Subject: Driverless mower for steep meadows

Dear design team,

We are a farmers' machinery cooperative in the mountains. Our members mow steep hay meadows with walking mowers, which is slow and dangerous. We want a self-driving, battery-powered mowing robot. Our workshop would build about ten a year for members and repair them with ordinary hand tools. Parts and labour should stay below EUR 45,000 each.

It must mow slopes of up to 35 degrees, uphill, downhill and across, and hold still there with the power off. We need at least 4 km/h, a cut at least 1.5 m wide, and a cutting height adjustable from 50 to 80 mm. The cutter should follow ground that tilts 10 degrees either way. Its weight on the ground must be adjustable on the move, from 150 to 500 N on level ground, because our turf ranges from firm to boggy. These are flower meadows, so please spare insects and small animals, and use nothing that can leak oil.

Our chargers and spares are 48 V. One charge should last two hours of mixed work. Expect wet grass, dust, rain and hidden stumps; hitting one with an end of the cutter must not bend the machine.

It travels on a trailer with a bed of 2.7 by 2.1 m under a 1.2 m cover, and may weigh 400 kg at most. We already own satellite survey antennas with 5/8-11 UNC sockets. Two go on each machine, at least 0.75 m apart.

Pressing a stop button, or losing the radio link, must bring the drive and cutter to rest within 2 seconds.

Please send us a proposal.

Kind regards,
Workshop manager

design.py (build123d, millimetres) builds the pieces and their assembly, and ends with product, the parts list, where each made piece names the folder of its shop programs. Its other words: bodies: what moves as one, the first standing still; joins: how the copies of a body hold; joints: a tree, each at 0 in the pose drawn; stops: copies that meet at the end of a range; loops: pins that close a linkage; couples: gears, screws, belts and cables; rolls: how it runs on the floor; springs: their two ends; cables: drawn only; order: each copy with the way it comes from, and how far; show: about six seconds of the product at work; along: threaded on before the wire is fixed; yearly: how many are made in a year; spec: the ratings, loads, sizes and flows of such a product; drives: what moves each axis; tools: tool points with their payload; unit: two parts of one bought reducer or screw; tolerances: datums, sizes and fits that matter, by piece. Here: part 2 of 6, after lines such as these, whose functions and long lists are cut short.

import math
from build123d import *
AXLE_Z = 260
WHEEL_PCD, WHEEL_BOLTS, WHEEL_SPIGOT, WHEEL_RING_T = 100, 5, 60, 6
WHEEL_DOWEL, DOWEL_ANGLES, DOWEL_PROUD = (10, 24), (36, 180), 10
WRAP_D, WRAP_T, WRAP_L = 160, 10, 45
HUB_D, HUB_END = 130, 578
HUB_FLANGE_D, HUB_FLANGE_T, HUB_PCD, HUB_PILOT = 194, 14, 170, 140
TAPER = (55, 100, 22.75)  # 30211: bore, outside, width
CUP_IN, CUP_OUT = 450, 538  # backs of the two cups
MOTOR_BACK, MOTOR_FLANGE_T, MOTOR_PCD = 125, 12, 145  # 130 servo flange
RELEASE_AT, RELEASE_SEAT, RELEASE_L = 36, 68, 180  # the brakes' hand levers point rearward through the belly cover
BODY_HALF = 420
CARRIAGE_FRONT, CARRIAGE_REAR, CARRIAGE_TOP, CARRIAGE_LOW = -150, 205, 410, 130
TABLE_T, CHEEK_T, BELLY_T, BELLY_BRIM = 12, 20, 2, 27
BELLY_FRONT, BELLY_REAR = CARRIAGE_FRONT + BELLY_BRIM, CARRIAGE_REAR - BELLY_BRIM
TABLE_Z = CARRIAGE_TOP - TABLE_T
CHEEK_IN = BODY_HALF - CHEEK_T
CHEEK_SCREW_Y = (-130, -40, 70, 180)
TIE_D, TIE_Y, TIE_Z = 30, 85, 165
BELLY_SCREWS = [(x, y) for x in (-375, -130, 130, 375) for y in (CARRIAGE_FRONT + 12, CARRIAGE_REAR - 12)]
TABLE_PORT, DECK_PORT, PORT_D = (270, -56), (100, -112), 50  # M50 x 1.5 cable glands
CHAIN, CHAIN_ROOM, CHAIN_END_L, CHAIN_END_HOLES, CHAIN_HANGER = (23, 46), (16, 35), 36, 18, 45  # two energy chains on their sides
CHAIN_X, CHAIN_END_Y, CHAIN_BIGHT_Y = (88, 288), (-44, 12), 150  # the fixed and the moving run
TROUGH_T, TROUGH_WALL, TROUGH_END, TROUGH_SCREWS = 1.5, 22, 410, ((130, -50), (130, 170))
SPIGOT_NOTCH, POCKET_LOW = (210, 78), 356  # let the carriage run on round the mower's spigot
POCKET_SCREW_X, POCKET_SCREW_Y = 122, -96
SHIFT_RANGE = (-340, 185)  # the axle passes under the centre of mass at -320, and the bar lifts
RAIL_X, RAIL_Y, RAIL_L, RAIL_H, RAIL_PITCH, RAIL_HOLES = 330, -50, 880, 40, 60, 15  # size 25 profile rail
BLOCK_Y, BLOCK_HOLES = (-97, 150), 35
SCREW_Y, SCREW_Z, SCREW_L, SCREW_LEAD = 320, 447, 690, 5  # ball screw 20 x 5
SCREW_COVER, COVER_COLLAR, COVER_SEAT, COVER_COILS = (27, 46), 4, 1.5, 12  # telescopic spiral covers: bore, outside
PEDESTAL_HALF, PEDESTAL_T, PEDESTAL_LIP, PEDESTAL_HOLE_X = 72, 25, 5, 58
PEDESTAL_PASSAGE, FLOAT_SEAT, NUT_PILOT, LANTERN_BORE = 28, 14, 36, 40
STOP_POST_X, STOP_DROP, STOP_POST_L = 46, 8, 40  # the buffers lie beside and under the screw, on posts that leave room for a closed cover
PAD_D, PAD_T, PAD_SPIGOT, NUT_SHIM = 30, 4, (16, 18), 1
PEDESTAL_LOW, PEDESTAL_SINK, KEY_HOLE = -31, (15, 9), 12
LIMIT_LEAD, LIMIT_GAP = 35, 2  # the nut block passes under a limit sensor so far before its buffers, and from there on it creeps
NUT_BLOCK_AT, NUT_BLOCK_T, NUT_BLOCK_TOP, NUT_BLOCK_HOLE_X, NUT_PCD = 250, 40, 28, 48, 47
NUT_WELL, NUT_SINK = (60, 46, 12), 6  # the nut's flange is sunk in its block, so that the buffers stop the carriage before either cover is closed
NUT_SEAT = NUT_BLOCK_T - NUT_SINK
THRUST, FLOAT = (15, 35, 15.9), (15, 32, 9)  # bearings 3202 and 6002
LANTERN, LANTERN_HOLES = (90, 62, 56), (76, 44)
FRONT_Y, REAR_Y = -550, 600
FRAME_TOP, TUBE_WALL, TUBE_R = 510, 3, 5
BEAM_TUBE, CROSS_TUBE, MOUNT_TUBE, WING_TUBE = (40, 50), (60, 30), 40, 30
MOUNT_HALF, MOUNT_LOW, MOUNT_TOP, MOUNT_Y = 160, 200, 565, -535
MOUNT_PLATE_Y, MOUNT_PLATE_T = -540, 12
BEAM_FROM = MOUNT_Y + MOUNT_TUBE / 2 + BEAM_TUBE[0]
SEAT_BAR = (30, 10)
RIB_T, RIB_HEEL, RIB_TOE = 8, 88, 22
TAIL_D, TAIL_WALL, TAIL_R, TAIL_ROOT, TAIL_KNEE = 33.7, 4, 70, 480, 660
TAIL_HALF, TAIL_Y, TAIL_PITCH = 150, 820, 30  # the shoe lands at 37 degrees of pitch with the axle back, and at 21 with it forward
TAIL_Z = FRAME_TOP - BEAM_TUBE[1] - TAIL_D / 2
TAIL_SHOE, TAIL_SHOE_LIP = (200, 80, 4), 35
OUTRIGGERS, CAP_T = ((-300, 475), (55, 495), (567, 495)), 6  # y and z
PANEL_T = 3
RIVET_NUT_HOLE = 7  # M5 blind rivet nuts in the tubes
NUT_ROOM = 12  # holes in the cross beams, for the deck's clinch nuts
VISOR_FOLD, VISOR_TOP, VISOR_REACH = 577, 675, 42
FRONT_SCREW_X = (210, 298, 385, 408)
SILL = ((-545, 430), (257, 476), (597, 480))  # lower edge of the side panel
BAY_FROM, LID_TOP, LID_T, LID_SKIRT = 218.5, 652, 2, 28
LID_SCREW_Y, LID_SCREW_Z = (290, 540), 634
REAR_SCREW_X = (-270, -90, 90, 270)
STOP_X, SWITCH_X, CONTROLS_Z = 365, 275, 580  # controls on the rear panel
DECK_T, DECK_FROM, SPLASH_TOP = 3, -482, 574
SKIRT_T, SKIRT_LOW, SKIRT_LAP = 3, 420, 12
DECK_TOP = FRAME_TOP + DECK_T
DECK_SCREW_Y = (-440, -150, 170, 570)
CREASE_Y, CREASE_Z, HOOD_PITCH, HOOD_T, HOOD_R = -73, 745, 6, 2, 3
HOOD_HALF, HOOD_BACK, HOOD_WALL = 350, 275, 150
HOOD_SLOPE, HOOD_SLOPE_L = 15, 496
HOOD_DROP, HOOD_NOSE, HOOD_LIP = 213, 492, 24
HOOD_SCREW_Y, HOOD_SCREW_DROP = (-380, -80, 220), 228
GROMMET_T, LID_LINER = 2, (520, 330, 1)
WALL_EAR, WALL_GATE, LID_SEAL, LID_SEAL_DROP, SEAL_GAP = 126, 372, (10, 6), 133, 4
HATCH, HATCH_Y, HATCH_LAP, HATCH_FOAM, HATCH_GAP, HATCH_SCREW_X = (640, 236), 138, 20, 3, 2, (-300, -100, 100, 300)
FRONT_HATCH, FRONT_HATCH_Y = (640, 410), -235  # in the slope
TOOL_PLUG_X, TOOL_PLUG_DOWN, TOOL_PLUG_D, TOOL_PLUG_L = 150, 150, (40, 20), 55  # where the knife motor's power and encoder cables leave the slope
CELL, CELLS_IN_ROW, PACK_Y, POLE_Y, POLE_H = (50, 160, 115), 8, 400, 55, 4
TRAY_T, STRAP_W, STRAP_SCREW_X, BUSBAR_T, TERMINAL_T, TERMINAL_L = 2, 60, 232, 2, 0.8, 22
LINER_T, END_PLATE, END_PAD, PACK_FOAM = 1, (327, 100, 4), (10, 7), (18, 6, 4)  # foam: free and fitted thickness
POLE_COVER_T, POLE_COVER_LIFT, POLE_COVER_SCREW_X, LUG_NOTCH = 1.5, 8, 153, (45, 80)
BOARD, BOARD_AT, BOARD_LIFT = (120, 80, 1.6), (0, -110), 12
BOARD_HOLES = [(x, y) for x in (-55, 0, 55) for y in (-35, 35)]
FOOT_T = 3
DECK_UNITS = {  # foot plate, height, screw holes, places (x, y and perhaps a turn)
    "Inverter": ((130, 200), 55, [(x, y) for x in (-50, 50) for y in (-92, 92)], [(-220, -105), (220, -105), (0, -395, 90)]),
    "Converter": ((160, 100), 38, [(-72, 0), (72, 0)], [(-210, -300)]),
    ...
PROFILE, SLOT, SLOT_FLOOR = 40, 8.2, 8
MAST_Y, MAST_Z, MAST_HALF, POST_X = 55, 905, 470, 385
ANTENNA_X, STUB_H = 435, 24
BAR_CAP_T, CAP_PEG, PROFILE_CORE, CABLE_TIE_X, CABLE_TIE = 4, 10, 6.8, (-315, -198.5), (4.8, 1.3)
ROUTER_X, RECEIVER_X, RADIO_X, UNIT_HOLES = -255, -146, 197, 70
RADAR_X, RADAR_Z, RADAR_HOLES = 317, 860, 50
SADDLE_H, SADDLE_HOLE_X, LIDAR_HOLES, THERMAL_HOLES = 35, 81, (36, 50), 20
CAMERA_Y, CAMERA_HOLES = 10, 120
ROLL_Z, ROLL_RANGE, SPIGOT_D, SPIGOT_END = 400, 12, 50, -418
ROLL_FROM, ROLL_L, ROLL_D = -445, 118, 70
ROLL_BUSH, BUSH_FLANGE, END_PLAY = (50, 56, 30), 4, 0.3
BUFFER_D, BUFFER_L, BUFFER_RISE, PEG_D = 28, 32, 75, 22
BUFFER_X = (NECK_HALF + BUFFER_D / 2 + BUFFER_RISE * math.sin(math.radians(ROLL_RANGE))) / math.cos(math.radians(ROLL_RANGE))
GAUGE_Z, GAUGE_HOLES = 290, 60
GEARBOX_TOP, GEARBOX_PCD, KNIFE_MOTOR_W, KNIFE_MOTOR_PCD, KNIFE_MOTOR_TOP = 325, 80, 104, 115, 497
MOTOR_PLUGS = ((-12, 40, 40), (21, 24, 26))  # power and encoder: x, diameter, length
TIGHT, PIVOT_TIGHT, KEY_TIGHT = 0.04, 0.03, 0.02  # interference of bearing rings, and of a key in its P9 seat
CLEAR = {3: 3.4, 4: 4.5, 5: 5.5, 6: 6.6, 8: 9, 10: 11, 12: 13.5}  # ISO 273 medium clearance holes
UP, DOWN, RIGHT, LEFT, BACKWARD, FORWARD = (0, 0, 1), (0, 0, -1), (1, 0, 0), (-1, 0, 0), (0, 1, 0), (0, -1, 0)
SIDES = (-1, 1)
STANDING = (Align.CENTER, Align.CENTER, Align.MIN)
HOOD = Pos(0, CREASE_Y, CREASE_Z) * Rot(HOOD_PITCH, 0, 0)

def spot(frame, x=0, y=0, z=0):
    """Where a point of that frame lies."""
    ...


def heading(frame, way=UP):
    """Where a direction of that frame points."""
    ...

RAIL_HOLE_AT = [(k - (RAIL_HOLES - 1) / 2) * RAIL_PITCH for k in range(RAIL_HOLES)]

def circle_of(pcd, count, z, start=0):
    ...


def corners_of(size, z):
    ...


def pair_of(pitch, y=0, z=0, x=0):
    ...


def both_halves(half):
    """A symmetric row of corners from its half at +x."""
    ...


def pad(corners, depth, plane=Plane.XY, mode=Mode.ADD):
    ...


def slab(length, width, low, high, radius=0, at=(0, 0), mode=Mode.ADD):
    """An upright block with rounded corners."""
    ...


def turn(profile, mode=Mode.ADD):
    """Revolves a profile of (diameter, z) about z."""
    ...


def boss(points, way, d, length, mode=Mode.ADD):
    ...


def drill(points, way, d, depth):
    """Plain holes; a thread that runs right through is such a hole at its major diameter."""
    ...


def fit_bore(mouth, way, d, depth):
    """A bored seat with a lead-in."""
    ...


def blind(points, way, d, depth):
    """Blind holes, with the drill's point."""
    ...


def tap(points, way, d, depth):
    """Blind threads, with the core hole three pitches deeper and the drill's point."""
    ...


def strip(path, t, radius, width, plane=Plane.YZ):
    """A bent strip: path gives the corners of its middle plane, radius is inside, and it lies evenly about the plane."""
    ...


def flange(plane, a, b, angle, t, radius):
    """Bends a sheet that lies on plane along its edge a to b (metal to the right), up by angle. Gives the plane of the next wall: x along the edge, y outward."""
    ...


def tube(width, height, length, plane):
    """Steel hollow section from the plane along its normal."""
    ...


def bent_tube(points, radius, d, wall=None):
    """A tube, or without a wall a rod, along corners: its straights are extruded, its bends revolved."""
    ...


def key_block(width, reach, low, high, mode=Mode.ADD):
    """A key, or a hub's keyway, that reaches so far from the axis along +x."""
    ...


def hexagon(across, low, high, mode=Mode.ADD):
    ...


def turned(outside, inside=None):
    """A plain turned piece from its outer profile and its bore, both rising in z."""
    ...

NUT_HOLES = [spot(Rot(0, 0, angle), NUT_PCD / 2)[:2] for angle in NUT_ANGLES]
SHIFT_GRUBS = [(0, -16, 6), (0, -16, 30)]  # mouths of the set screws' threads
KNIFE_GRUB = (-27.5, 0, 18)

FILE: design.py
def make_knife_motor():
    with BuildPart() as case:
        shoulder = KNIFE_MOTOR_TOP - 55
        slab(KNIFE_MOTOR_W, KNIFE_MOTOR_W, GEARBOX_TOP, shoulder, 12)
        chamfer(case.edges().group_by(Axis.Z)[-1], 3)
        for x, y, _ in circle_of(KNIFE_MOTOR_PCD + 20, 4, 0, 45):  # the corners are relieved for the screws
            slab(30, 30, GEARBOX_TOP + MOTOR_FLANGE_T, shoulder, 8, (x, y), Mode.SUBTRACT)
        turn([(0, shoulder), (74, shoulder), (74, KNIFE_MOTOR_TOP - 4, 6), (36, KNIFE_MOTOR_TOP - 4), (36, KNIFE_MOTOR_TOP), (0, KNIFE_MOTOR_TOP)])  # encoder cap
        boss([(0, 0, GEARBOX_TOP)], DOWN, 94.97, 3)
        for x, d, length in MOTOR_PLUGS:
            boss([(x, KNIFE_MOTOR_W / 2, shoulder - 30)], BACKWARD, d, length)
        turn([(0, 320), (19.1, 320), (19.1, 342), (67, 342), (67, 432), (0, 432)], Mode.SUBTRACT)
        drill(circle_of(KNIFE_MOTOR_PCD, 4, GEARBOX_TOP, 45), UP, CLEAR[8], MOTOR_FLANGE_T)
    return case.part


def make_knife_motor_rotor():
    with BuildPart() as rotor:
        turn([(0, 285), (19, 285), (19, 342.2), (66, 342.2), (66, 431.8), (0, 431.8)])
        key_block(6, 12, 288, 316)
    return rotor.part


def make_knife_coupling():  # two keyed jaw hubs and their spider; the upper hub slips when the knives jam
    with BuildPart() as coupling:
        turn([(20, 0), (55, 0), (55, 36), (51, 36), (51, 42), (58, 42), (58, 66), (45, 66), (45, 78), (20, 78)])
        key_block(6, 12.8, 0, 78, Mode.SUBTRACT)
        drill([KNIFE_GRUB], RIGHT, 6, 20)
    return coupling.part


# ================================================================ Bought electrics

def make_cell():
    with BuildPart() as cell:
        Box(*CELL, align=STANDING)
        chamfer(cell.edges(), 2)
        poles = [(0, s * POLE_Y, CELL[2] + POLE_H) for s in SIDES]
        boss(poles, DOWN, 16, POLE_H)
        drill(poles, DOWN, 6, 12)
    return cell.part


def deck_unit(name, fins=0):
    """A cased unit on a foot plate that stands out at two ends."""
    (length, width), high, holes, _ = DECK_UNITS[name]
    case = (length, width - 32) if width > length else (length - 32, width)
    with BuildPart() as unit:
        slab(length, width, 0, FOOT_T, 4)
        slab(*case, FOOT_T, high, 26 if name == "Contactor" else 6)
        if fins:
            with Locations((0, 0, high)):
                with GridLocations((case[0] - 20) / fins, 1, fins, 1):
                    Box(6, case[1], 20, mode=Mode.SUBTRACT)
        drill([(x, y, 0) for x, y in holes], UP, CLEAR[4], FOOT_T)
    return unit.part


def make_stop_button():  # its collar seats on z = 0; 22.3 panel hole
    return turned([(21, -47), (21, -13), (22, -13), (22, 0), (29.5, 0), (29.5, 11), (20, 11), (20, 20), (40, 22), (40, 33), (30, 39)])


def make_isolator():
    with BuildPart() as switch:
        turn([(0, -42), (21, -42), (21, -13), (22, -13), (22, 0), (56, 0), (56, 16), (40, 22), (0, 22)])
        slab(50, 12, 22, 40, 4)
    return switch.part


def make_charge_socket():  # with its cap
    return turned([(20, -24), (20, -13), (22, -13), (22, 0), (34, 0), (34, 4), (30, 4), (30, 20), (27, 22)])


def panel_nut(d, across):
    with BuildPart() as nut:
        hexagon(across, 0, 4)
        drill([(0, 0, 0)], UP, d, 4)
    return nut.part


def tool_plug(d):  # an angled plug on its panel socket, with a metric thread of 1.5 pitch
    with BuildPart() as connector:
        hexagon(d + 4, 0, 4)
        turn([(0, -9), (d, -9), (d, 4), (d + 2, 4), (d + 2, d + 6), (d - 2, d + 8), (0, d + 8)])
        boss([(0, 0, d / 2 + 5)], FORWARD, d - 2, TOOL_PLUG_L)
    return connector.part


def make_gnss_antenna():  # 5/8-11 UNC socket
    return turned([(34, 0), (38, 12), (126, 16), (130, 19), (130, 23), (100, 33, 40), (40, 39)], [(15.875, 0), (15.875, 18), (0, 18), (0, 39)])


def make_lidar():
    with BuildPart() as lidar:
        turn([(0, 0), (87, 0), (87, 14), (81, 15), (81, 42), (87, 43), (87, 50), (78, 54), (0, 54)])
        drill(corners_of(LIDAR_HOLES, 0), UP, 4, 10)
    return lidar.part


def mast_box(length, width, high, holes):
    """Feature: a sensor's case with two M4 threads in its floor."""
    Box(length, width, high, align=STANDING)
    fillet(edges().filter_by(Axis.Z) + edges().group_by(Axis.Z)[-1], 4)
    drill(pair_of(holes), UP, 4, 10)


def make_router():
    with BuildPart() as router:
        mast_box(108, 70, 20, UNIT_HOLES)
        boss(pair_of(30, 20, 20), UP, 10, 18)
        boss(pair_of(30, 20, 38), UP, 6, 62)  # whip aerials
    return router.part


def make_gnss_receiver():
    with BuildPart() as receiver:
        mast_box(100, 60, 24, UNIT_HOLES)
    return receiver.part


def make_radio_receiver():
    with BuildPart() as radio:
        mast_box(150, 60, 55, UNIT_HOLES)
    return radio.part


def make_thermal_camera():
    with BuildPart() as camera:
        mast_box(34, 44, 28, THERMAL_HOLES)
        boss([(0, -22, 14)], FORWARD, 20, 14)
    return camera.part


def make_stereo_camera():  # hangs under z = 0
    with BuildPart() as camera:
        pad(both_halves([(87.5, -30, 12), (87.5, 0, 12)]), 34, Plane.XZ.offset(-17))
        drill(pair_of(120, -17, -15), BACKWARD, 18, 1.5)
        drill(pair_of(CAMERA_HOLES), DOWN, 4, 10)
    return camera.part


def make_safety_radar():  # its back on z = 0
    with BuildPart() as radar:
        slab(132, 132, 0, 53, 28)
        fillet(radar.edges().group_by(Axis.Z)[-1], 12)
        slab(92, 92, 53, 56, 14)  # radome
        chamfer(radar.edges().group_by(Axis.Z)[-1], 2)
        drill(pair_of(RADAR_HOLES, MAST_Z - RADAR_Z), UP, 4, 10)
    return radar.part


# ================================================================ Frame: a MAG weldment of hollow sections

PANEL_IN, REAR_IN = BODY_HALF - PANEL_T, REAR_Y - PANEL_T
FRAME_IN, FRAME_OUT = RAIL_X - BEAM_TUBE[0] / 2, RAIL_X + BEAM_TUBE[0] / 2
CROSS_Z = FRAME_TOP - CROSS_TUBE[1] / 2
MOUNT_IN = MOUNT_HALF - MOUNT_TUBE
WING_Z = (MOUNT_LOW + WING_TUBE / 2, MOUNT_TOP - WING_TUBE / 2)
DRAIN = 7  # vent and drain holes in closed tubes


def rivet_nut_holes(mouths, way):
    """Feature: lightly countersunk holes through a tube's wall."""
    for mouth in mouths:
        fit_bore(mouth, way, RIVET_NUT_HOLE, TUBE_WALL)


def make_side_beam():
    with BuildPart() as beam:
        tube(*BEAM_TUBE, REAR_IN - BEAM_FROM, Plane.XZ.offset(-REAR_IN))
        rivet_nut_holes([(0, y, BEAM_TUBE[1] / 2) for y in DECK_SCREW_Y], DOWN)
    return beam.part


def make_front_beam():
    with BuildPart() as beam:
        tube(*BEAM_TUBE, 2 * FRAME_OUT, Plane.YZ.offset(-FRAME_OUT))
    return beam.part


def make_cross_beam():  # carries a pedestal of the ball screw
    nuts = [(x, y - PEDESTAL_Y[0]) for x, y in UNIT_SCREWS + STRAP_SCREWS if 0 < x < FRAME_IN and abs(y - PEDESTAL_Y[0]) < CROSS_TUBE[0] / 2]
    with BuildPart() as beam:
        tube(*CROSS_TUBE, 2 * FRAME_IN, Plane.YZ.offset(-FRAME_IN))
        drill(pair_of(2 * PEDESTAL_HOLE_X, z=-CROSS_TUBE[1] / 2), UP, PAD_SPIGOT[0], TUBE_WALL)
        drill([p for x, y in nuts for p in pair_of(2 * x, y, CROSS_TUBE[1] / 2)], DOWN, NUT_ROOM, TUBE_WALL)
    return beam.part


def make_rear_beam():
    with BuildPart() as beam:
        tube(*CROSS_TUBE, 2 * FRAME_IN, Plane.YZ.offset(-FRAME_IN))
        rivet_nut_holes([(x, CROSS_TUBE[0] / 2, 0) for x in REAR_SCREW_X], FORWARD)
    return beam.part


def make_outrigger():
    with BuildPart() as stub:
        tube(*CROSS_TUBE, PANEL_IN - CAP_T - FRAME_OUT, Plane.YZ)
        drill([(POST_X - FRAME_OUT, 0, CROSS_TUBE[1] / 2)], DOWN, CLEAR[8], TUBE_WALL)
        drill([(POST_X - FRAME_OUT, 0, -CROSS_TUBE[1] / 2)], UP, 16, TUBE_WALL)
    return stub.part


def make_outrigger_cap():
    with BuildPart() as cap:
        slab(CROSS_TUBE[0] - 2, CROSS_TUBE[1] - 2, 0, CAP_T, 4)
        drill([(0, 0, 0)], UP, 5, CAP_T)
    return cap.part


def make_rail_seat():
    with BuildPart() as seat:
        slab(SEAT_BAR[0], RAIL_L, 0, SEAT_BAR[1])
        drill([(0, y, 0) for y in RAIL_HOLE_AT], UP, 6, SEAT_BAR[1])
    return seat.part


def make_pedestal_pad():  # an M8 weld boss, faced after welding in one set-up with the rail seats
    d, top = PAD_SPIGOT[0] - 0.2, PAD_T + PAD_SPIGOT[1]
    return turned([(PAD_D, 0), (PAD_D, PAD_T), (d, PAD_T), (d, top - 1), (d - 2, top)], [(8, 0), (8, top)])


def make_mount_post():
    with BuildPart() as post:
        tube(MOUNT_TUBE, MOUNT_TUBE, MOUNT_TOP - MOUNT_LOW, Plane.XY)
    return post.part


def make_mount_rail():
    with BuildPart() as rail:
        tube(MOUNT_TUBE, MOUNT_TUBE, 2 * MOUNT_IN, Plane.YZ.offset(-MOUNT_IN))
        drill([(0, MOUNT_TUBE / 2, 0)], FORWARD, DRAIN, TUBE_WALL)
    return rail.part


def make_wing():  # carries the front plate
    with BuildPart() as wing:
        tube(WING_TUBE, WING_TUBE, PANEL_IN - MOUNT_HALF, Plane.YZ)
        rivet_nut_holes([(x - MOUNT_HALF, -WING_TUBE / 2, 0) for x in FRONT_SCREW_X], BACKWARD)
    return wing.part


def make_mount_plate():  # about the roll axis
    half, low, top = MOUNT_IN - 0.1, MOUNT_LOW + MOUNT_TUBE + 0.1 - ROLL_Z, MOUNT_TOP - MOUNT_TUBE - 0.1 - ROLL_Z
    with BuildPart() as plate:
        pad(both_halves([(half, low, 5), (half, top, 5)]), MOUNT_PLATE_T)
        drill([(0, 0, 0)], UP, ROLL_D + 0.3, MOUNT_PLATE_T)
        drill(pair_of(2 * BUFFER_X, BUFFER_RISE), UP, PEG_D + 0.3, MOUNT_PLATE_T)
        drill(pair_of(GAUGE_HOLES, GAUGE_Z - ROLL_Z), UP, 6, MOUNT_PLATE_T)
    return plate.part


def make_mount_rib():  # behind the plate, from the roll housing to a post
    inner, outer = ROLL_D / 2 + 0.1, MOUNT_IN - 0.1
    with BuildPart() as rib:
        pad([(inner, 0), (outer, 0), (outer, RIB_TOE), (inner + 15, RIB_HEEL, 10), (inner, RIB_HEEL)], RIB_T, Plane.XY.offset(-RIB_T / 2))
    return rib.part


TAIL_PATH = both_halves([(RAIL_X, TAIL_ROOT, TAIL_Z), (RAIL_X, TAIL_KNEE, TAIL_Z), (TAIL_HALF, TAIL_Y, TAIL_Z)])


def make_tail_skid():  # a level bow, high above the foot of a bank: it guards the rear and catches a rearing machine, which is towed and lashed here
    with BuildPart() as bow:
        bent_tube(TAIL_PATH, TAIL_R, TAIL_D, TAIL_WALL)
    return bow.part


def make_tail_shoe():  # its upper face on z = 0
    width, sole, t = TAIL_SHOE
    lip = spot(Pos(0, sole / 2, -t / 2) * Rot(30, 0, 0), y=TAIL_SHOE_LIP)[1:]
    with BuildPart() as shoe:
        strip(both_halves([lip, (sole / 2, -t / 2)]), t, 2 * t, width)
    return shoe.part


def make_roll_stop():  # a peg in a rubber sleeve
    with BuildPart() as peg:
        Cylinder(PEG_D / 2, MOUNT_PLATE_T + BUFFER_L, align=STANDING)
    return peg.part


def make_roll_housing():
    seat = ROLL_BUSH[1]
    return turned([(ROLL_D - 2, 0), (ROLL_D, 1), (ROLL_D, ROLL_L - 1), (ROLL_D - 2, ROLL_L)], [(seat + 2, 0), (seat, 1), (seat, ROLL_L - 1), (seat + 2, ROLL_L)])


def make_roll_bush():  # its flange seats on z = 0
    bore, d, length = ROLL_BUSH
    return turned([(d + 2 * TIGHT, -length), (d + 2 * TIGHT, 0), (68, 0), (68, BUSH_FLANGE)], [(bore, -length), (bore, BUSH_FLANGE - 1), (bore + 2, BUSH_FLANGE)])


def make_strain_sensor():
    with BuildPart() as sensor:
        slab(GAUGE_HOLES + 18, 24, 0, 11, 4)
        slab(40, 24, 11, 18, 4)
        drill(pair_of(GAUGE_HOLES), UP, CLEAR[6], 11)
    return sensor.part


# ================================================================ Covers

HOOD_SCREWS = [spot(HOOD, 0, y, -HOOD_SCREW_DROP)[1:] for y in HOOD_SCREW_Y]
COVER_SCREWS = HOOD_SCREWS + [(y, LID_SCREW_Z) for y in LID_SCREW_Y]
UNIT_PLACES = {name: [Pos(x, y, DECK_TOP) * Rot(0, 0, sum(angle)) for x, y, *angle in unit[3]] for name, unit in DECK_UNITS.items()}
UNIT_SCREWS = [spot(place, *hole)[:2] for name, places in UNIT_PLACES.items() for place in places for hole in DECK_UNITS[name][2]]
ROW_Y = [PACK_Y + s * (CELL[1] + LINER_T) / 2 for s in SIDES]
STRAP_SCREWS = [(s * STRAP_SCREW_X, y) for y in ROW_Y for s in SIDES]
BOARD_SCREWS = [(BOARD_AT[0] + x, BOARD_AT[1] + y) for x, y in BOARD_HOLES]
HOOD_WALL_WAY = (HOOD_DROP - HOOD_T, 0, BODY_HALF - HOOD_HALF - 0.1)
HOOD_PEAK = Vector(HOOD_HALF + 0.1, 0, -HOOD_T)
CONTROL_X = (-STOP_X, STOP_X, SWITCH_X, -SWITCH_X)  # two stop buttons, isolator, charge socket
HATCH_SCREWS = [(x, HATCH_Y + s * (HATCH[1] - HATCH_LAP) / 2) for x in HATCH_SCREW_X for s in SIDES]
FRONT_HATCH_SCREWS = [*[(x, FRONT_HATCH_Y + s * (FRONT_HATCH[1] - HATCH_LAP) / 2) for x in HATCH_SCREW_X for s in SIDES], *[(s * (FRONT_HATCH[0] - HATCH_LAP) / 2, FRONT_HATCH_Y) for s in SIDES]]
CORNER_SEAL_L = HOOD_DROP - HOOD_WALL - 3  # up to the lid


def make_front_plate():  # its front face on y = 0, with the visor folded forward
    with BuildPart() as plate:
        strip([(PANEL_T / 2, MOUNT_LOW), (PANEL_T / 2, VISOR_FOLD), (-VISOR_REACH, VISOR_TOP)], PANEL_T, 4, 2 * BODY_HALF)
        pad(both_halves([(MOUNT_HALF + 4, 0), (MOUNT_HALF + 4, MOUNT_TOP + 2, 2)]), 20, Plane.XZ.offset(-10), Mode.SUBTRACT)
        drill([(s * x, 0, z) for s in SIDES for x in FRONT_SCREW_X for z in WING_Z], BACKWARD, 6.6, PANEL_T)
    return plate.part


def make_side_panel():  # x is the machine's y, y its z; its step follows the hood's back wall
    top, step = LID_TOP - LID_T - 4, HOOD_BACK + SEAL_GAP
    nose, tail, ledge = (spot(HOOD, 0, y, -z)[1:] for y, z in ((-HOOD_NOSE, HOOD_DROP + 4), (step, HOOD_DROP + 4), (step, LID_SEAL_DROP + LID_SEAL[0] / 2 + 1)))
    with BuildPart() as panel:
        pad([(*SILL[0], 3), SILL[1], SILL[2], (REAR_IN, top, 3), (BAY_FROM + 12, top, 3), (*ledge, 1), (*tail, 3), (SILL[0][0], nose[1], 3)], PANEL_T)
        drill([(y, z, 0) for y, z in OUTRIGGERS], UP, 6.6, PANEL_T)
        drill([(y, z, 0) for y, z in COVER_SCREWS], UP, 6.4, PANEL_T)  # M5 clinch nuts
    return panel.part


def make_rail_skirt():  # hangs inside a side panel, and keeps what the drum throws off the rail
    (y0, z0), (y1, z1), _ = SILL
    front, rear = RAIL_Y - RAIL_L / 2, RAIL_Y + RAIL_L / 2
    with BuildPart() as skirt:
        pad([(front, SKIRT_LOW, 5), (rear, SKIRT_LOW, 5), (rear, z1 + SKIRT_LAP), (y1, z1 + SKIRT_LAP), (front, z0 + (front - y0) * (z1 - z0) / (y1 - y0) + SKIRT_LAP)], SKIRT_T)
    return skirt.part


def make_rear_panel():
    with BuildPart() as panel:
        pad(both_halves([(BODY_HALF - 1, SILL[2][1], 3), (BODY_HALF - 1, LID_TOP - LID_T - 4, 3)]), PANEL_T)
        drill([(x, CROSS_Z, 0) for x in REAR_SCREW_X], UP, 6.6, PANEL_T)
        drill([(x, CONTROLS_Z, 0) for x in CONTROL_X], UP, 22.3, PANEL_T)  # IEC 60947-5-1 panel holes
    return panel.part


def make_battery_lid():  # a shallow pan, its top on z = 0
    back = LID_T + HOOD_R
    x, near, far = BODY_HALF + LID_T - back, BAY_FROM + back, REAR_Y + 1 + LID_T - back
    corners, sheet = [(-x, near), (-x, far), (x, far), (x, near)], Plane.XY.offset(-LID_T)
    with BuildPart() as lid:
        pad(corners, LID_T, sheet)
        for a, b in zip(corners, corners[1:] + corners[:1]):
            relief = (Vector(b) - Vector(a)).normalized() * 2
            length, high = math.dist(a, b) - 4, LID_SKIRT - back
            pad([(0, 0), (length, 0), (length, high, 3), (0, high, 3)], LID_T, flange(sheet, Vector(a) + relief, Vector(b) - relief, -90, LID_T, HOOD_R))
        for s in SIDES:
            drill([(s * BODY_HALF, y, LID_SCREW_Z - LID_TOP) for y in LID_SCREW_Y], (s, 0, 0), 6.6, LID_T)
    return lid.part


def make_lid_liner():  # keeps a dented lid off the poles
    with BuildPart() as liner:
        slab(*LID_LINER[:2], 0, LID_LINER[2], 10)
    return liner.part


def make_hatch():  # over the fuses, contactors, safety relay, shift driver and chopper; it comes off under the mast, to the rear
    with BuildPart() as hatch:
        slab(*HATCH, 0, HOOD_T, 10, (0, HATCH_Y))
        drill([(x, y, 0) for x, y in HATCH_SCREWS], UP, 6.6, HOOD_T)
    return hatch.part


def make_front_hatch():  # over the inverters, board, converter and computer; it carries the mower's sockets, and lifts off ahead of the mast
    with BuildPart() as hatch:
        slab(*FRONT_HATCH, 0, HOOD_T, 10, (0, FRONT_HATCH_Y))
        drill([(x, y, 0) for x, y in FRONT_HATCH_SCREWS], UP, 6.6, HOOD_T)
        for s, d in zip(SIDES, TOOL_PLUG_D):
            drill([(s * TOOL_PLUG_X, -TOOL_PLUG_DOWN, 0)], UP, d + 0.4, HOOD_T)
    return hatch.part


def hatch_opening(size, y, depth, plane=Plane.XY):
    pad([(a, y + b, 10) for a, b in both_halves([(size[0] / 2 - HATCH_LAP, s * (size[1] / 2 - HATCH_LAP)) for s in SIDES])], depth, plane, Mode.SUBTRACT)


def hatch_seal(size, y, screws):
    """Like all the foam here it is drawn free, into what squeezes it."""
    with BuildPart() as seal:
        slab(*size, 0, HATCH_FOAM, 10, (0, y))
        hatch_opening(size, y, HATCH_FOAM)
        drill([(*screw, 0) for screw in screws], UP, CLEAR[5], HATCH_FOAM)
    return seal.part


def make_hatch_seal():
    return hatch_seal(HATCH, HATCH_Y, HATCH_SCREWS)


def make_front_hatch_seal():
    return hatch_seal(FRONT_HATCH, FRONT_HATCH_Y, FRONT_HATCH_SCREWS)


def make_hood_top():  # slope, roof and back wall; the origin is the middle of the crease, outside
    slope = Rot(HOOD_SLOPE, 0, 0)
    half, shoulder, ear = HOOD_T / 2, HOOD_T + HOOD_R + 3, PANEL_IN - 0.5
    flared = lambda drop: (HOOD_PEAK.X + HOOD_T + (drop - HOOD_T) * HOOD_WALL_WAY[2] / HOOD_WALL_WAY[0], -drop)
    with BuildPart() as top:
        strip([spot(slope, 0, -HOOD_SLOPE_L, -half)[1:], (half * math.tan(math.radians(HOOD_SLOPE / 2)), -half), (HOOD_BACK - half, -half), (HOOD_BACK - half, -HOOD_WALL)], HOOD_T, HOOD_R, 2 * HOOD_HALF)
        pad(both_halves([flared(shoulder), flared(WALL_EAR), (ear, -WALL_EAR, 3), (ear, -HOOD_DROP, 3), (WALL_GATE, -HOOD_DROP, 3), (WALL_GATE, -HOOD_WALL, 8)]),
            HOOD_T, Plane.XZ.offset(-HOOD_BACK))  # the back wall reaches from panel to panel, with a gate for the cables
        for frame, size, middle, screws in ((Location(), HATCH, HATCH_Y, HATCH_SCREWS), (slope, FRONT_HATCH, FRONT_HATCH_Y, FRONT_HATCH_SCREWS)):
            hatch_opening(size, middle, 3 * HOOD_T, Plane(frame).offset(-2 * HOOD_T))
            drill([spot(frame, x, y) for x, y in screws], heading(frame, DOWN), 6.4, HOOD_T)  # M5 clinch nuts
    return top.part


def round_post(wall, gap):
    """The corners where a sleeve with that gap round the mast's right post meets a plane of the hood."""
    reach = PROFILE / 2 + gap
    sleeve = [Axis((POST_X + a * reach, MAST_Y + b * reach, 0), UP).located(HOOD.inverse()) for a, b in ((-1, -1), (1, -1), (1, 1), (-1, 1))]
    return [(*tuple(wall.to_local_coords(wall.intersect(edge)))[:2], gap) for edge in sleeve]


def grommet_plane(s):
    """The middle plane of the grommet on the hood's left or right wall."""
    middle = HOOD_PEAK + Vector(HOOD_WALL_WAY).normalized() * (HOOD_T + GROMMET_T / 2)
    return Plane(origin=(s * middle.X, middle.Y, middle.Z), x_dir=BACKWARD, z_dir=(HOOD_WALL_WAY[0], 0, s * HOOD_WALL_WAY[2]))


def make_post_grommet():  # guards the hood's edge round a post; rain that follows the post falls through the deck
    with BuildPart() as seal:
        for gap, mode in ((9, Mode.ADD), (1, Mode.SUBTRACT)):
            pad(round_post(grommet_plane(1), gap), GROMMET_T, Plane.XY.offset(-GROMMET_T / 2), mode)
    return seal.part


def make_right_hood_side():  # a flared wall with a lip, creased from the roof's corner to the nose; TIG corner seam to the top
    peak, nose = HOOD_PEAK, Vector(BODY_HALF, -HOOD_NOSE, -HOOD_DROP)
    brow = Vector(spot(Rot(HOOD_SLOPE, 0, 0), peak.X, -HOOD_SLOPE_L, -HOOD_T))
    wall = Plane(origin=peak, x_dir=BACKWARD, z_dir=HOOD_WALL_WAY)
    flare = wall.z_dir.get_angle(Vector(RIGHT))
    crease = wall.z_dir.get_angle((brow - peak).cross(nose - peak))
    lip_back, crease_back = (HOOD_R * math.tan(math.radians(angle / 2)) for angle in (flare, crease))
    low = wall.to_local_coords(nose)
    along = low.normalized()
    inward = Vector(-along.Y, along.X) * crease_back
    upper, lower = along * 3 + inward, low - along * 8 + inward
    sill, lip_from, rear = low.Y + lip_back, low.X + 30, HOOD_BACK - HOOD_T - 0.1
    with BuildPart() as side:
        pad([(upper.X, upper.Y), (lower.X, lower.Y), (lower.X + 1, sill), (rear, sill), (rear, 0, 3), (upper.X + 1, 0)], HOOD_T, wall)
        lip = flange(wall, (rear, sill), (lip_from, sill), -flare, HOOD_T, HOOD_R)
        pad([(0, 0), (rear - lip_from, 0), (rear - lip_from, HOOD_LIP, 4), (0, HOOD_LIP, 4)], HOOD_T, lip)
        facet = flange(wall, (lower.X, lower.Y), (upper.X, upper.Y), -crease, HOOD_T, HOOD_R)
        heel, top = (facet.to_local_coords(p) for p in (brow + (peak - brow).normalized() * 36, peak + (brow - peak).normalized() * 12))
        notch = heel * 0.45  # clears the frame's upper wing
        pad([(0, 0), ((upper - lower).length, 0), (top.X, top.Y), (heel.X, heel.Y), (notch.X + 20, notch.Y)], HOOD_T, facet)
        drill([(BODY_HALF, y, -HOOD_SCREW_DROP) for y in HOOD_SCREW_Y], RIGHT, 6.6, HOOD_T)
        pad(round_post(wall, 3), HOOD_T, wall, Mode.SUBTRACT)
    return side.part


def make_left_hood_side():
    with BuildPart() as side:
        add(make_right_hood_side().mirror(Plane.YZ))
    return side.part


NUT_BLOCK_Y = SCREW_Y - NUT_BLOCK_AT - NUT_BLOCK_T / 2
LIMIT_Y = [NUT_BLOCK_Y + end + s * (NUT_BLOCK_T / 2 - LIMIT_LEAD) for s, end in zip(SIDES, SHIFT_RANGE)]
CHAIN_SCREWS = [[(s * x, y + e * CHAIN_END_HOLES / 2) for s in SIDES for e in SIDES] for x, y in zip(CHAIN_X, CHAIN_END_Y)]  # in the deck, in the table


def make_deck():  # floor and heat sink of the electrics bay, from panel to panel, with a splash wall in front
    edge, nose, wall, high = PANEL_IN - 1.5, PANEL_IN - 12, 57, SPLASH_TOP - DECK_TOP - DECK_T
    with BuildPart() as deck:
        pad(both_halves([(nose, DECK_FROM), (nose + 5, DECK_FROM + 12), (edge, -340), (edge, REAR_IN - 1.5, 3)]), DECK_T)
        pad([(0, 0), (2 * nose, 0), (2 * nose - wall, high, 5), (wall, high, 5)], DECK_T, flange(Plane.XY, (nose, DECK_FROM), (-nose, DECK_FROM), 90, DECK_T, DECK_T))
        for s in SIDES:
            slab(PROFILE + 6, CROSS_TUBE[0] + 6, 0, DECK_T, 3, (s * POST_X, MAST_Y), Mode.SUBTRACT)
            slab(10, 13, 0, DECK_T, 2, (s * edge, HOOD_SCREWS[1][0]), Mode.SUBTRACT)  # round a cover nut
        drill([(x, y, 0) for x, y in CHAIN_SCREWS[0]], UP, CLEAR[5], DECK_T)
        drill([(s * RAIL_X, y, 0) for s in SIDES for y in DECK_SCREW_Y], UP, 6.6, DECK_T)
        drill([(x, y, 0) for x, y in UNIT_SCREWS], UP, 5.4, DECK_T)  # M4 clinch nuts
        drill([(x, y, 0) for x, y in STRAP_SCREWS], UP, 6.4, DECK_T)  # M5 clinch nuts
        drill([(x, y, 0) for x, y in BOARD_SCREWS], UP, 4.2, DECK_T)  # M3 standoffs
        drill(pair_of(2 * DECK_PORT[0], DECK_PORT[1]), UP, PORT_D + 0.5, DECK_T)
        drill([(0, y, 0) for y in LIMIT_Y], UP, 12.4, DECK_T)
    return deck.part


# ================================================================ Battery and board

CELL_PITCH = CELL[0] + LINER_T
CELL_X = [(k - (CELLS_IN_ROW - 1) / 2) * CELL_PITCH for k in range(CELLS_IN_ROW)]
PACK = (CELLS_IN_ROW * CELL_PITCH + LINER_T, 2 * CELL[1] + 3 * LINER_T)  # over its insulating sheets; foam all round takes up the cells' tolerance and swelling
TRAY_TOP = DECK_TOP + TRAY_T
CELL_Z = TRAY_TOP + LINER_T
POLE_Z = CELL_Z + CELL[2] + POLE_H
STRAP_Z = CELL_Z + CELL[2] + PACK_FOAM[2]
POLE_COVER_SCREWS = [(s * POLE_COVER_SCREW_X, y) for y in ROW_Y for s in SIDES]


def make_battery_tray():
    wall = PACK[1] / 2 + PACK_FOAM[2] + TRAY_T / 2
    with BuildPart() as tray:
        strip(both_halves([(wall, 90), (wall, TRAY_T / 2)]), TRAY_T, 2, 2 * STRAP_SCREW_X + 30)
        drill([(x, y - PACK_Y, 0) for x, y in STRAP_SCREWS], UP, 6.6, TRAY_T)
    return tray.part


def make_battery_strap():  # holds a row of cells down and together
    leg, top = PACK[0] / 2 + END_PAD[1] + END_PLATE[2] + TRAY_T / 2, LINER_T + CELL[2] + PACK_FOAM[2]
    with BuildPart() as strap:
        strip(both_halves([(STRAP_SCREW_X + 14, TRAY_T / 2), (leg, TRAY_T / 2), (leg, top + TRAY_T / 2)]), TRAY_T, 2, STRAP_W, Plane.XZ)
        drill(pair_of(2 * STRAP_SCREW_X), UP, 6.6, TRAY_T)
        drill([(x, 0, top) for x in CELL_X], UP, 22, TRAY_T)  # over the cells' vents
        drill(pair_of(2 * POLE_COVER_SCREW_X, z=top), UP, 4.2, TRAY_T)  # M3 standoffs
    return strap.part


def plain_sheet(length, width, t, radius=0):
    with BuildPart() as sheet:
        slab(length, width, 0, t, radius)
    return sheet.part


def make_end_plate():
    return plain_sheet(*END_PLATE, 4)


def make_tray_liner():
    return plain_sheet(*PACK, LINER_T, 2)


def make_row_liner():
    return plain_sheet(PACK[0], CELL[2], LINER_T, 2)


def make_cell_separator():
    return plain_sheet(*CELL[1:], LINER_T, 2)


def make_sense_terminal():  # a ring terminal with its fuse, toward +y
    with BuildPart() as terminal:
        Cylinder(6, TERMINAL_T, align=STANDING)
        slab(5, 12, 0, TERMINAL_T, at=(0, 6))
        boss([(0, 8, 2.6)], BACKWARD, 5, TERMINAL_L - 8)
        drill([(0, 0, 0)], UP, 6.4, TERMINAL_T)
    return terminal.part


def make_busbar():
    with BuildPart() as bar:
        slab(CELL_PITCH + 22, 22, 0, BUSBAR_T, 6)
        drill(pair_of(CELL_PITCH), UP, 7, BUSBAR_T)
    return bar.part


def make_cable_lug():
    with BuildPart() as lug:
        slab(34, 16, 0, BUSBAR_T, 4, at=(9, 0))
        boss([(20, 0, 5)], RIGHT, 11, 18)
        drill([(0, 0, 0)], UP, 6.4, BUSBAR_T)
    return lug.part

def make_pole_boot():  # clips over a lug's barrel and hides its screw, with a gap for the sense lead
    with BuildPart() as boot:
        slab(58, 22, -2, 12.5, 6, (17, 0))
        slab(38, 18, -2, 10.5, 4, (9, 0), Mode.SUBTRACT)
        slab(22, 10.6, -2, 10.5, at=(36, 0), mode=Mode.SUBTRACT)
        slab(7, 24, -2, 8, mode=Mode.SUBTRACT)
    return boot.part


def make_pole_cover():  # stays over all busbars when the lid is off; the two booted lugs lie in its notch
    with BuildPart() as cover:
        slab(*PACK, 0, POLE_COVER_T, 6)
        slab(2 * LUG_NOTCH[0], LUG_NOTCH[1], 0, POLE_COVER_T, 6, (PACK[0] / 2, 0), Mode.SUBTRACT)
        drill([(x, y - PACK_Y, 0) for x, y in POLE_COVER_SCREWS], UP, CLEAR[3], POLE_COVER_T)
    return cover.part


def make_controller_board():
    with BuildPart() as board:
        slab(*BOARD[:2], 0, BOARD[2])
        drill([(x, y, 0) for x, y in BOARD_HOLES], UP, 3.2, BOARD[2])
    return board.part


# ================================================================ Mast

POST_L = MAST_Z - PROFILE / 2 - FRAME_TOP
MAST_UNIT_X = [x + s * UNIT_HOLES / 2 for x in (ROUTER_X, RECEIVER_X, RADIO_X) for s in SIDES] + [s * THERMAL_HOLES / 2 for s in SIDES]
PROFILE_SIDE = both_halves([(18, 20), (SLOT / 2, 20), (SLOT / 2, 15.7), (10, 15.7), (10, 13.5), (4.5, SLOT_FLOOR)])  # 40 x 40, slot 8
PROFILE_OUTLINE = [spot(Rot(0, 0, 90 * k), x, y)[:2] for k in range(4) for x, y in PROFILE_SIDE]


def make_mast_post():
    with BuildPart() as post:
        pad(PROFILE_OUTLINE, POST_L)
        tap([(0, 0, 0)], UP, 8, 24)
        tap([(0, 0, POST_L)], DOWN, 8, 24)
    return post.part


def make_mast_bar():
    with BuildPart() as bar:
        pad(PROFILE_OUTLINE, 2 * MAST_HALF, Plane.YZ.offset(-MAST_HALF))
        drill(pair_of(2 * POST_X, z=PROFILE / 2) + pair_of(2 * ANTENNA_X, z=PROFILE / 2), DOWN, 8.5, PROFILE)
        drill([(x, 0, PROFILE / 2) for x in MAST_UNIT_X] + pair_of(2 * SADDLE_HOLE_X, z=PROFILE / 2), DOWN, CLEAR[4], PROFILE)
        drill(pair_of(RADAR_HOLES, PROFILE / 2, x=RADAR_X), FORWARD, CLEAR[4], PROFILE)
        for s in SIDES:
            blind([(s * MAST_HALF, 0, 0)], (-s, 0, 0), PROFILE_CORE, CAP_PEG + 2)
    return bar.part


def make_bar_cap():
    with BuildPart() as cap:
        slab(PROFILE, PROFILE, 0, BAR_CAP_T, 3)
        chamfer(cap.edges().group_by(Axis.Z)[-1], 1)
        boss([(0, 0, 0)], DOWN, PROFILE_CORE + 0.1, CAP_PEG)
    return cap.part


def make_cable_tie():  # round the bar, its head behind
    width, t = CABLE_TIE
    with BuildPart() as tie:
        slab(PROFILE + 2 * t, PROFILE + 2 * t, -width / 2, width / 2, 2 + t)
        slab(PROFILE, PROFILE, -width / 2, width / 2, 2, mode=Mode.SUBTRACT)
        slab(6, 8, -width / 2, width / 2, 1, (PROFILE / 2 + 3, -8))
    return tie.part


def make_antenna_stub():  # ends in a 5/8-11 UNC survey thread
    with BuildPart() as stub:
        turn([(0, 0), (29, 0), (30, 0.5), (30, STUB_H - 0.5), (29, STUB_H), (12.6, STUB_H), (12.6, STUB_H + 4), (15.875, STUB_H + 4), (15.875, STUB_H + 14.5), (12.875, STUB_H + 16), (0, STUB_H + 16)])
        tap([(0, 0, 0)], UP, 8, 14)
    return stub.part


def make_lidar_saddle():
    with BuildPart() as saddle:
        strip(both_halves([(SADDLE_HOLE_X + 11, PANEL_T / 2), (66, PANEL_T / 2), (46, SADDLE_H - PANEL_T / 2)]), PANEL_T, 4, 84, Plane.XZ)
        drill(pair_of(2 * SADDLE_HOLE_X), UP, 5.4, PANEL_T)  # M4 clinch nuts
        drill(corners_of(LIDAR_HOLES, SADDLE_H), DOWN, CLEAR[4], PANEL_T)
    return saddle.part


def make_camera_shelf():
    with BuildPart() as shelf:
        pad(both_halves([(SADDLE_HOLE_X + 11, CAMERA_Y - MAST_Y - 20, 6), (SADDLE_HOLE_X + 11, PROFILE / 2, 6)]), PANEL_T)
        drill(pair_of(2 * SADDLE_HOLE_X) + pair_of(CAMERA_HOLES, CAMERA_Y - MAST_Y), UP, CLEAR[4], PANEL_T)
    return shelf.part


# ================================================================ Axle carriage and shift drive

BLOCK_SCREWS = [(s * RAIL_X + x, middle + y) for s in SIDES for middle in BLOCK_Y for x, y, _ in corners_of((BLOCK_HOLES, BLOCK_HOLES), 0)]
CHEEK_SCREWS = [(s * (CHEEK_IN + CHEEK_T / 2), y) for s in SIDES for y in CHEEK_SCREW_Y]
CHEEK_OUTLINE = [(110, CARRIAGE_LOW - AXLE_Z, 20), (CARRIAGE_REAR, 0, 20), (CARRIAGE_REAR, TABLE_Z - AXLE_Z, 2),
                 (CARRIAGE_FRONT, TABLE_Z - AXLE_Z, 2), (CARRIAGE_FRONT, 0, 20), (-110, CARRIAGE_LOW - AXLE_Z, 20)]
PEDESTAL_TOP = FRAME_TOP - CROSS_TUBE[1] - PAD_T - SCREW_Z
PEDESTAL_OUTLINE = both_halves([(PEDESTAL_HALF, PEDESTAL_LOW, 4), (PEDESTAL_HALF, PEDESTAL_TOP, 1)])
PEDESTAL_MOUTHS = pair_of(2 * PEDESTAL_HOLE_X, PEDESTAL_LOW, PEDESTAL_T / 2)
NUT_BLOCK_OUTLINE = both_halves([(PEDESTAL_HALF, CARRIAGE_TOP + NUT_SHIM - SCREW_Z, 1), (PEDESTAL_HALF, 8, 6), (32, NUT_BLOCK_TOP, 6)])


def spigot_notch(low, high):
    slab(SPIGOT_NOTCH[0], 2 * SPIGOT_NOTCH[1], low, high, 6, (0, CARRIAGE_FRONT), Mode.SUBTRACT)


def make_carriage_table():
    with BuildPart() as table:
        slab(2 * BODY_HALF, CARRIAGE_REAR - CARRIAGE_FRONT, 0, TABLE_T, 3, (0, (CARRIAGE_FRONT + CARRIAGE_REAR) / 2))
        drill([(x, y, 0) for x, y in BLOCK_SCREWS], UP, CLEAR[6], TABLE_T)
        drill([(x, y, 0) for x, y in CHEEK_SCREWS], UP, CLEAR[8], TABLE_T)
        drill(pair_of(2 * NUT_BLOCK_HOLE_X, NUT_BLOCK_Y), UP, CLEAR[10], TABLE_T)
        drill([(x, y, 0) for x, y in BELLY_SCREWS] + [(s * x, y, 0) for s in SIDES for x, y in TROUGH_SCREWS], UP, 5, TABLE_T)
        drill([(x, y, 0) for x, y in CHAIN_SCREWS[1]], UP, CLEAR[5], TABLE_T)
        drill(pair_of(2 * TABLE_PORT[0], TABLE_PORT[1]), UP, PORT_D + 0.5, TABLE_T)
        drill(pair_of(2 * POCKET_SCREW_X, POCKET_SCREW_Y), UP, 5, TABLE_T)
        for y, end in zip(PEDESTAL_Y, SHIFT_RANGE[::-1]):  # a key reaches each pedestal's screws with the nut run up to it
            drill(pair_of(2 * PEDESTAL_HOLE_X, y - end), UP, KEY_HOLE, TABLE_T)
        spigot_notch(0, TABLE_T)
    return table.part


def make_carriage_cheek():  # about the axle; hub and reducer share its bore
    with BuildPart() as cheek:
        pad(CHEEK_OUTLINE, CHEEK_T)
        drill([(0, 0, 0)], UP, HUB_PILOT, CHEEK_T)
        drill(circle_of(HUB_PCD, 12, 0), UP, 10, CHEEK_T)
        drill(pair_of(2 * TIE_Y, TIE_Z - AXLE_Z), UP, CLEAR[10], CHEEK_T)
        tap([(y, TABLE_Z - AXLE_Z, CHEEK_T / 2) for y in CHEEK_SCREW_Y], FORWARD, 8, 21)
    return cheek.part


def make_tie_bar():
    with BuildPart() as bar:
        Cylinder(TIE_D / 2, 2 * CHEEK_IN)
        for s in SIDES:
            tap([(0, 0, s * CHEEK_IN)], (0, 0, -s), 10, 24)
    return bar.part


def make_belly_cover():
    top, waist, floor = TABLE_Z - BELLY_T / 2 - AXLE_Z, -22, CARRIAGE_LOW + 7 - AXLE_Z
    with BuildPart() as cover:
        strip([(CARRIAGE_REAR - 1, top), (BELLY_REAR, top), (BELLY_REAR, waist), *both_halves([(103, floor)]), (BELLY_FRONT, waist), (BELLY_FRONT, top), (CARRIAGE_FRONT + 1, top)],
              BELLY_T, 3, 2 * CHEEK_IN - 2)
        drill([(x, y, TABLE_Z - AXLE_Z) for x, y in BELLY_SCREWS], DOWN, 6.6, BELLY_T)
        drill(pair_of(600, z=CARRIAGE_LOW - AXLE_Z), UP, DRAIN, 10)
        with BuildSketch(Plane.XZ.offset(-BELLY_REAR - BELLY_T)):  # the brakes' hand levers swing in these
            with Locations(*pair_of(2 * (MOTOR_BACK - RELEASE_AT - 20))):
                SlotOverall(58, 16)
        extrude(amount=2 * BELLY_T, mode=Mode.SUBTRACT)
        spigot_notch(POCKET_LOW - AXLE_Z, top + BELLY_T)
    return cover.part


def make_spigot_pocket():  # a hat under the table's notch, which shuts the drives off from it
    wall, brim, inner = (SPIGOT_NOTCH[0] + BELLY_T) / 2, TABLE_Z - BELLY_T / 2, SPIGOT_NOTCH[0] / 2 - 4
    front, rear, high = BELLY_FRONT + BELLY_T, CARRIAGE_FRONT + SPIGOT_NOTCH[1], TABLE_Z - POCKET_LOW - BELLY_T - 0.5
    with BuildPart() as pocket:
        strip(both_halves([(POCKET_SCREW_X + 10, brim), (wall, brim), (wall, POCKET_LOW - BELLY_T / 2)]), BELLY_T, BELLY_T, rear - front, Plane.XZ.offset(-(front + rear) / 2))
        back = flange(Plane.XY.offset(POCKET_LOW - BELLY_T), (-inner, rear), (inner, rear), 90, BELLY_T, BELLY_T)
        pad([(0, 0), (2 * inner, 0), (2 * inner, high, 2), (0, high, 2)], BELLY_T, back)
        drill(pair_of(2 * POCKET_SCREW_X, POCKET_SCREW_Y, TABLE_Z), DOWN, 6.6, BELLY_T)
    return pocket.part


def pedestal(bore, mouth, floor):
    """Feature: a block that is screwed to a cross beam from below, with a bearing seat from its top face, and holes for two buffer posts."""
    pad(PEDESTAL_OUTLINE, PEDESTAL_T)
    fit_bore((0, 0, mouth), DOWN, bore, mouth - floor)
    drill([(0, 0, 0)], UP, PEDESTAL_PASSAGE, PEDESTAL_T)
    drill(pair_of(2 * STOP_POST_X, -STOP_DROP), UP, 6, PEDESTAL_T)
    drill(PEDESTAL_MOUTHS, BACKWARD, CLEAR[8], PEDESTAL_TOP - PEDESTAL_LOW)
    drill(PEDESTAL_MOUTHS, BACKWARD, *PEDESTAL_SINK)


def make_thrust_pedestal():
    with BuildPart() as block:
        pedestal(THRUST[1], PEDESTAL_T, PEDESTAL_LIP)
        drill([(0, 0, 0)], UP, SCREW_COVER[1] + 0.5, COVER_SEAT)
        drill(corners_of(LANTERN_HOLES, 0), UP, 5, PEDESTAL_T)
    return block.part


def make_float_pedestal():
    with BuildPart() as block:
        pedestal(FLOAT[1], PEDESTAL_T - COVER_SEAT, PEDESTAL_T - FLOAT_SEAT)
        drill([(0, 0, PEDESTAL_T)], DOWN, SCREW_COVER[1] + 0.5, COVER_SEAT)
    return block.part


def make_nut_block():
    with BuildPart() as block:
        pad(NUT_BLOCK_OUTLINE, NUT_BLOCK_T)
        slab(*NUT_WELL[:2], NUT_SEAT, NUT_BLOCK_T, NUT_WELL[2], mode=Mode.SUBTRACT)
        fit_bore((0, 0, NUT_SEAT), DOWN, NUT_PILOT, NUT_SEAT)
        tap([(x, y, NUT_SEAT) for x, y in NUT_HOLES], DOWN, 6, 13)
        tap(pair_of(2 * NUT_BLOCK_HOLE_X, CARRIAGE_TOP - SCREW_Z, NUT_BLOCK_T / 2), BACKWARD, 10, 21)
    return block.part


def make_nut_shim():  # cut from 0.8 to 1.2 thick and chosen by dial gauge; the pedestals are then tightened from below, through the table, with the nut run up to each
    with BuildPart() as shim:
        slab(2 * PEDESTAL_HALF - 2, NUT_BLOCK_T, 0, NUT_SHIM, 2)
        drill(pair_of(2 * NUT_BLOCK_HOLE_X), UP, CLEAR[10], NUT_SHIM)
    return shim.part


def make_right_trough():  # carries an energy chain over the whole shift, clear of screw and rail
    inner, outer, front, bay = CHAIN_X[0] - CHAIN[0] / 2, CHAIN_X[1] + CHAIN[0] / 2, CARRIAGE_FRONT, CHAIN_END_Y[1] - CHAIN_END_L / 2 - 6
    tongue = TROUGH_SCREWS[0][0] + 15
    with BuildPart() as trough:
        pad([(inner, front), (tongue, front, 5), (tongue, bay, 20), (outer, bay), (outer, TROUGH_END), (inner, TROUGH_END)], TROUGH_T)
        for a, b in (((inner, front), (inner, TROUGH_END)), ((outer, TROUGH_END), (outer, bay))):
            pad([(0, 0), (math.dist(a, b), 0), (math.dist(a, b), TROUGH_WALL, 5), (0, TROUGH_WALL, 5)], TROUGH_T, flange(Plane.XY, a, b, 90, TROUGH_T, TROUGH_T))
        drill([(x, y, 0) for x, y in (*TROUGH_SCREWS, *CHAIN_SCREWS[1][2:])], UP, CLEAR[5], TROUGH_T)
    return trough.part


def make_left_trough():
    with BuildPart() as trough:
        add(make_right_trough().mirror(Plane.YZ))
    return trough.part


LANTERN_SPIGOT, SHIFT_COUPLING_AT = PEDESTAL_T - PEDESTAL_LIP - THRUST[2], 8


def make_motor_lantern():  # its spigot clamps the thrust bearing
    with BuildPart() as lantern:
        slab(*LANTERN[:2], 0, LANTERN[2], 6)
        boss([(0, 0, LANTERN[2])], UP, THRUST[1] - 0.04, LANTERN_SPIGOT)
        fit_bore((0, 0, 0), UP, LANTERN_BORE, LANTERN[2] - 10)
        drill([(0, 0, 0)], UP, PEDESTAL_PASSAGE, LANTERN[2] + LANTERN_SPIGOT)
        drill(corners_of(LANTERN_HOLES, 0), UP, CLEAR[5], LANTERN[2])
        drill([(0, -LANTERN[1] / 2, SHIFT_COUPLING_AT + z) for _, _, z in SHIFT_GRUBS], BACKWARD, 11, 14)  # for the coupling's set screws
    return lantern.part


# ================================================================ Hubs and drums, in the frame of the axle

CONE_IN, CONE_OUT = CUP_IN - TAPER[2], CUP_OUT + TAPER[2]
SHAFT_IN, HUB_PLATE = CHEEK_IN + 12, 16
WHEEL_DOWELS = [spot(Rot(0, 0, angle), WHEEL_PCD / 2)[:2] for angle in DOWEL_ANGLES]
WRAP_PCD = WRAP_D - WRAP_T


def make_hub_housing():
    start, flange_out, seat = BODY_HALF - 10, BODY_HALF + HUB_FLANGE_T, TAPER[1] - 1.5 * TIGHT
    with BuildPart() as housing:
        turn([(HUB_PILOT - 2, start), (HUB_PILOT - 0.12, start + 1), (HUB_PILOT - 0.12, BODY_HALF), (HUB_FLANGE_D, BODY_HALF), (HUB_FLANGE_D, flange_out - 1), (HUB_FLANGE_D - 2, flange_out),
              (HUB_D, flange_out, 4), (HUB_D, HUB_END - 2), (HUB_D - 4, HUB_END),
              (seat + 2, HUB_END), (seat, HUB_END - 1), (seat, CUP_OUT), (seat - 12, CUP_OUT), (seat - 12, CUP_IN), (seat, CUP_IN), (seat, start + 1), (seat + 2, start)])
        drill(circle_of(HUB_PCD, 6, BODY_HALF, 30), UP, CLEAR[10], HUB_FLANGE_T)
    return housing.part
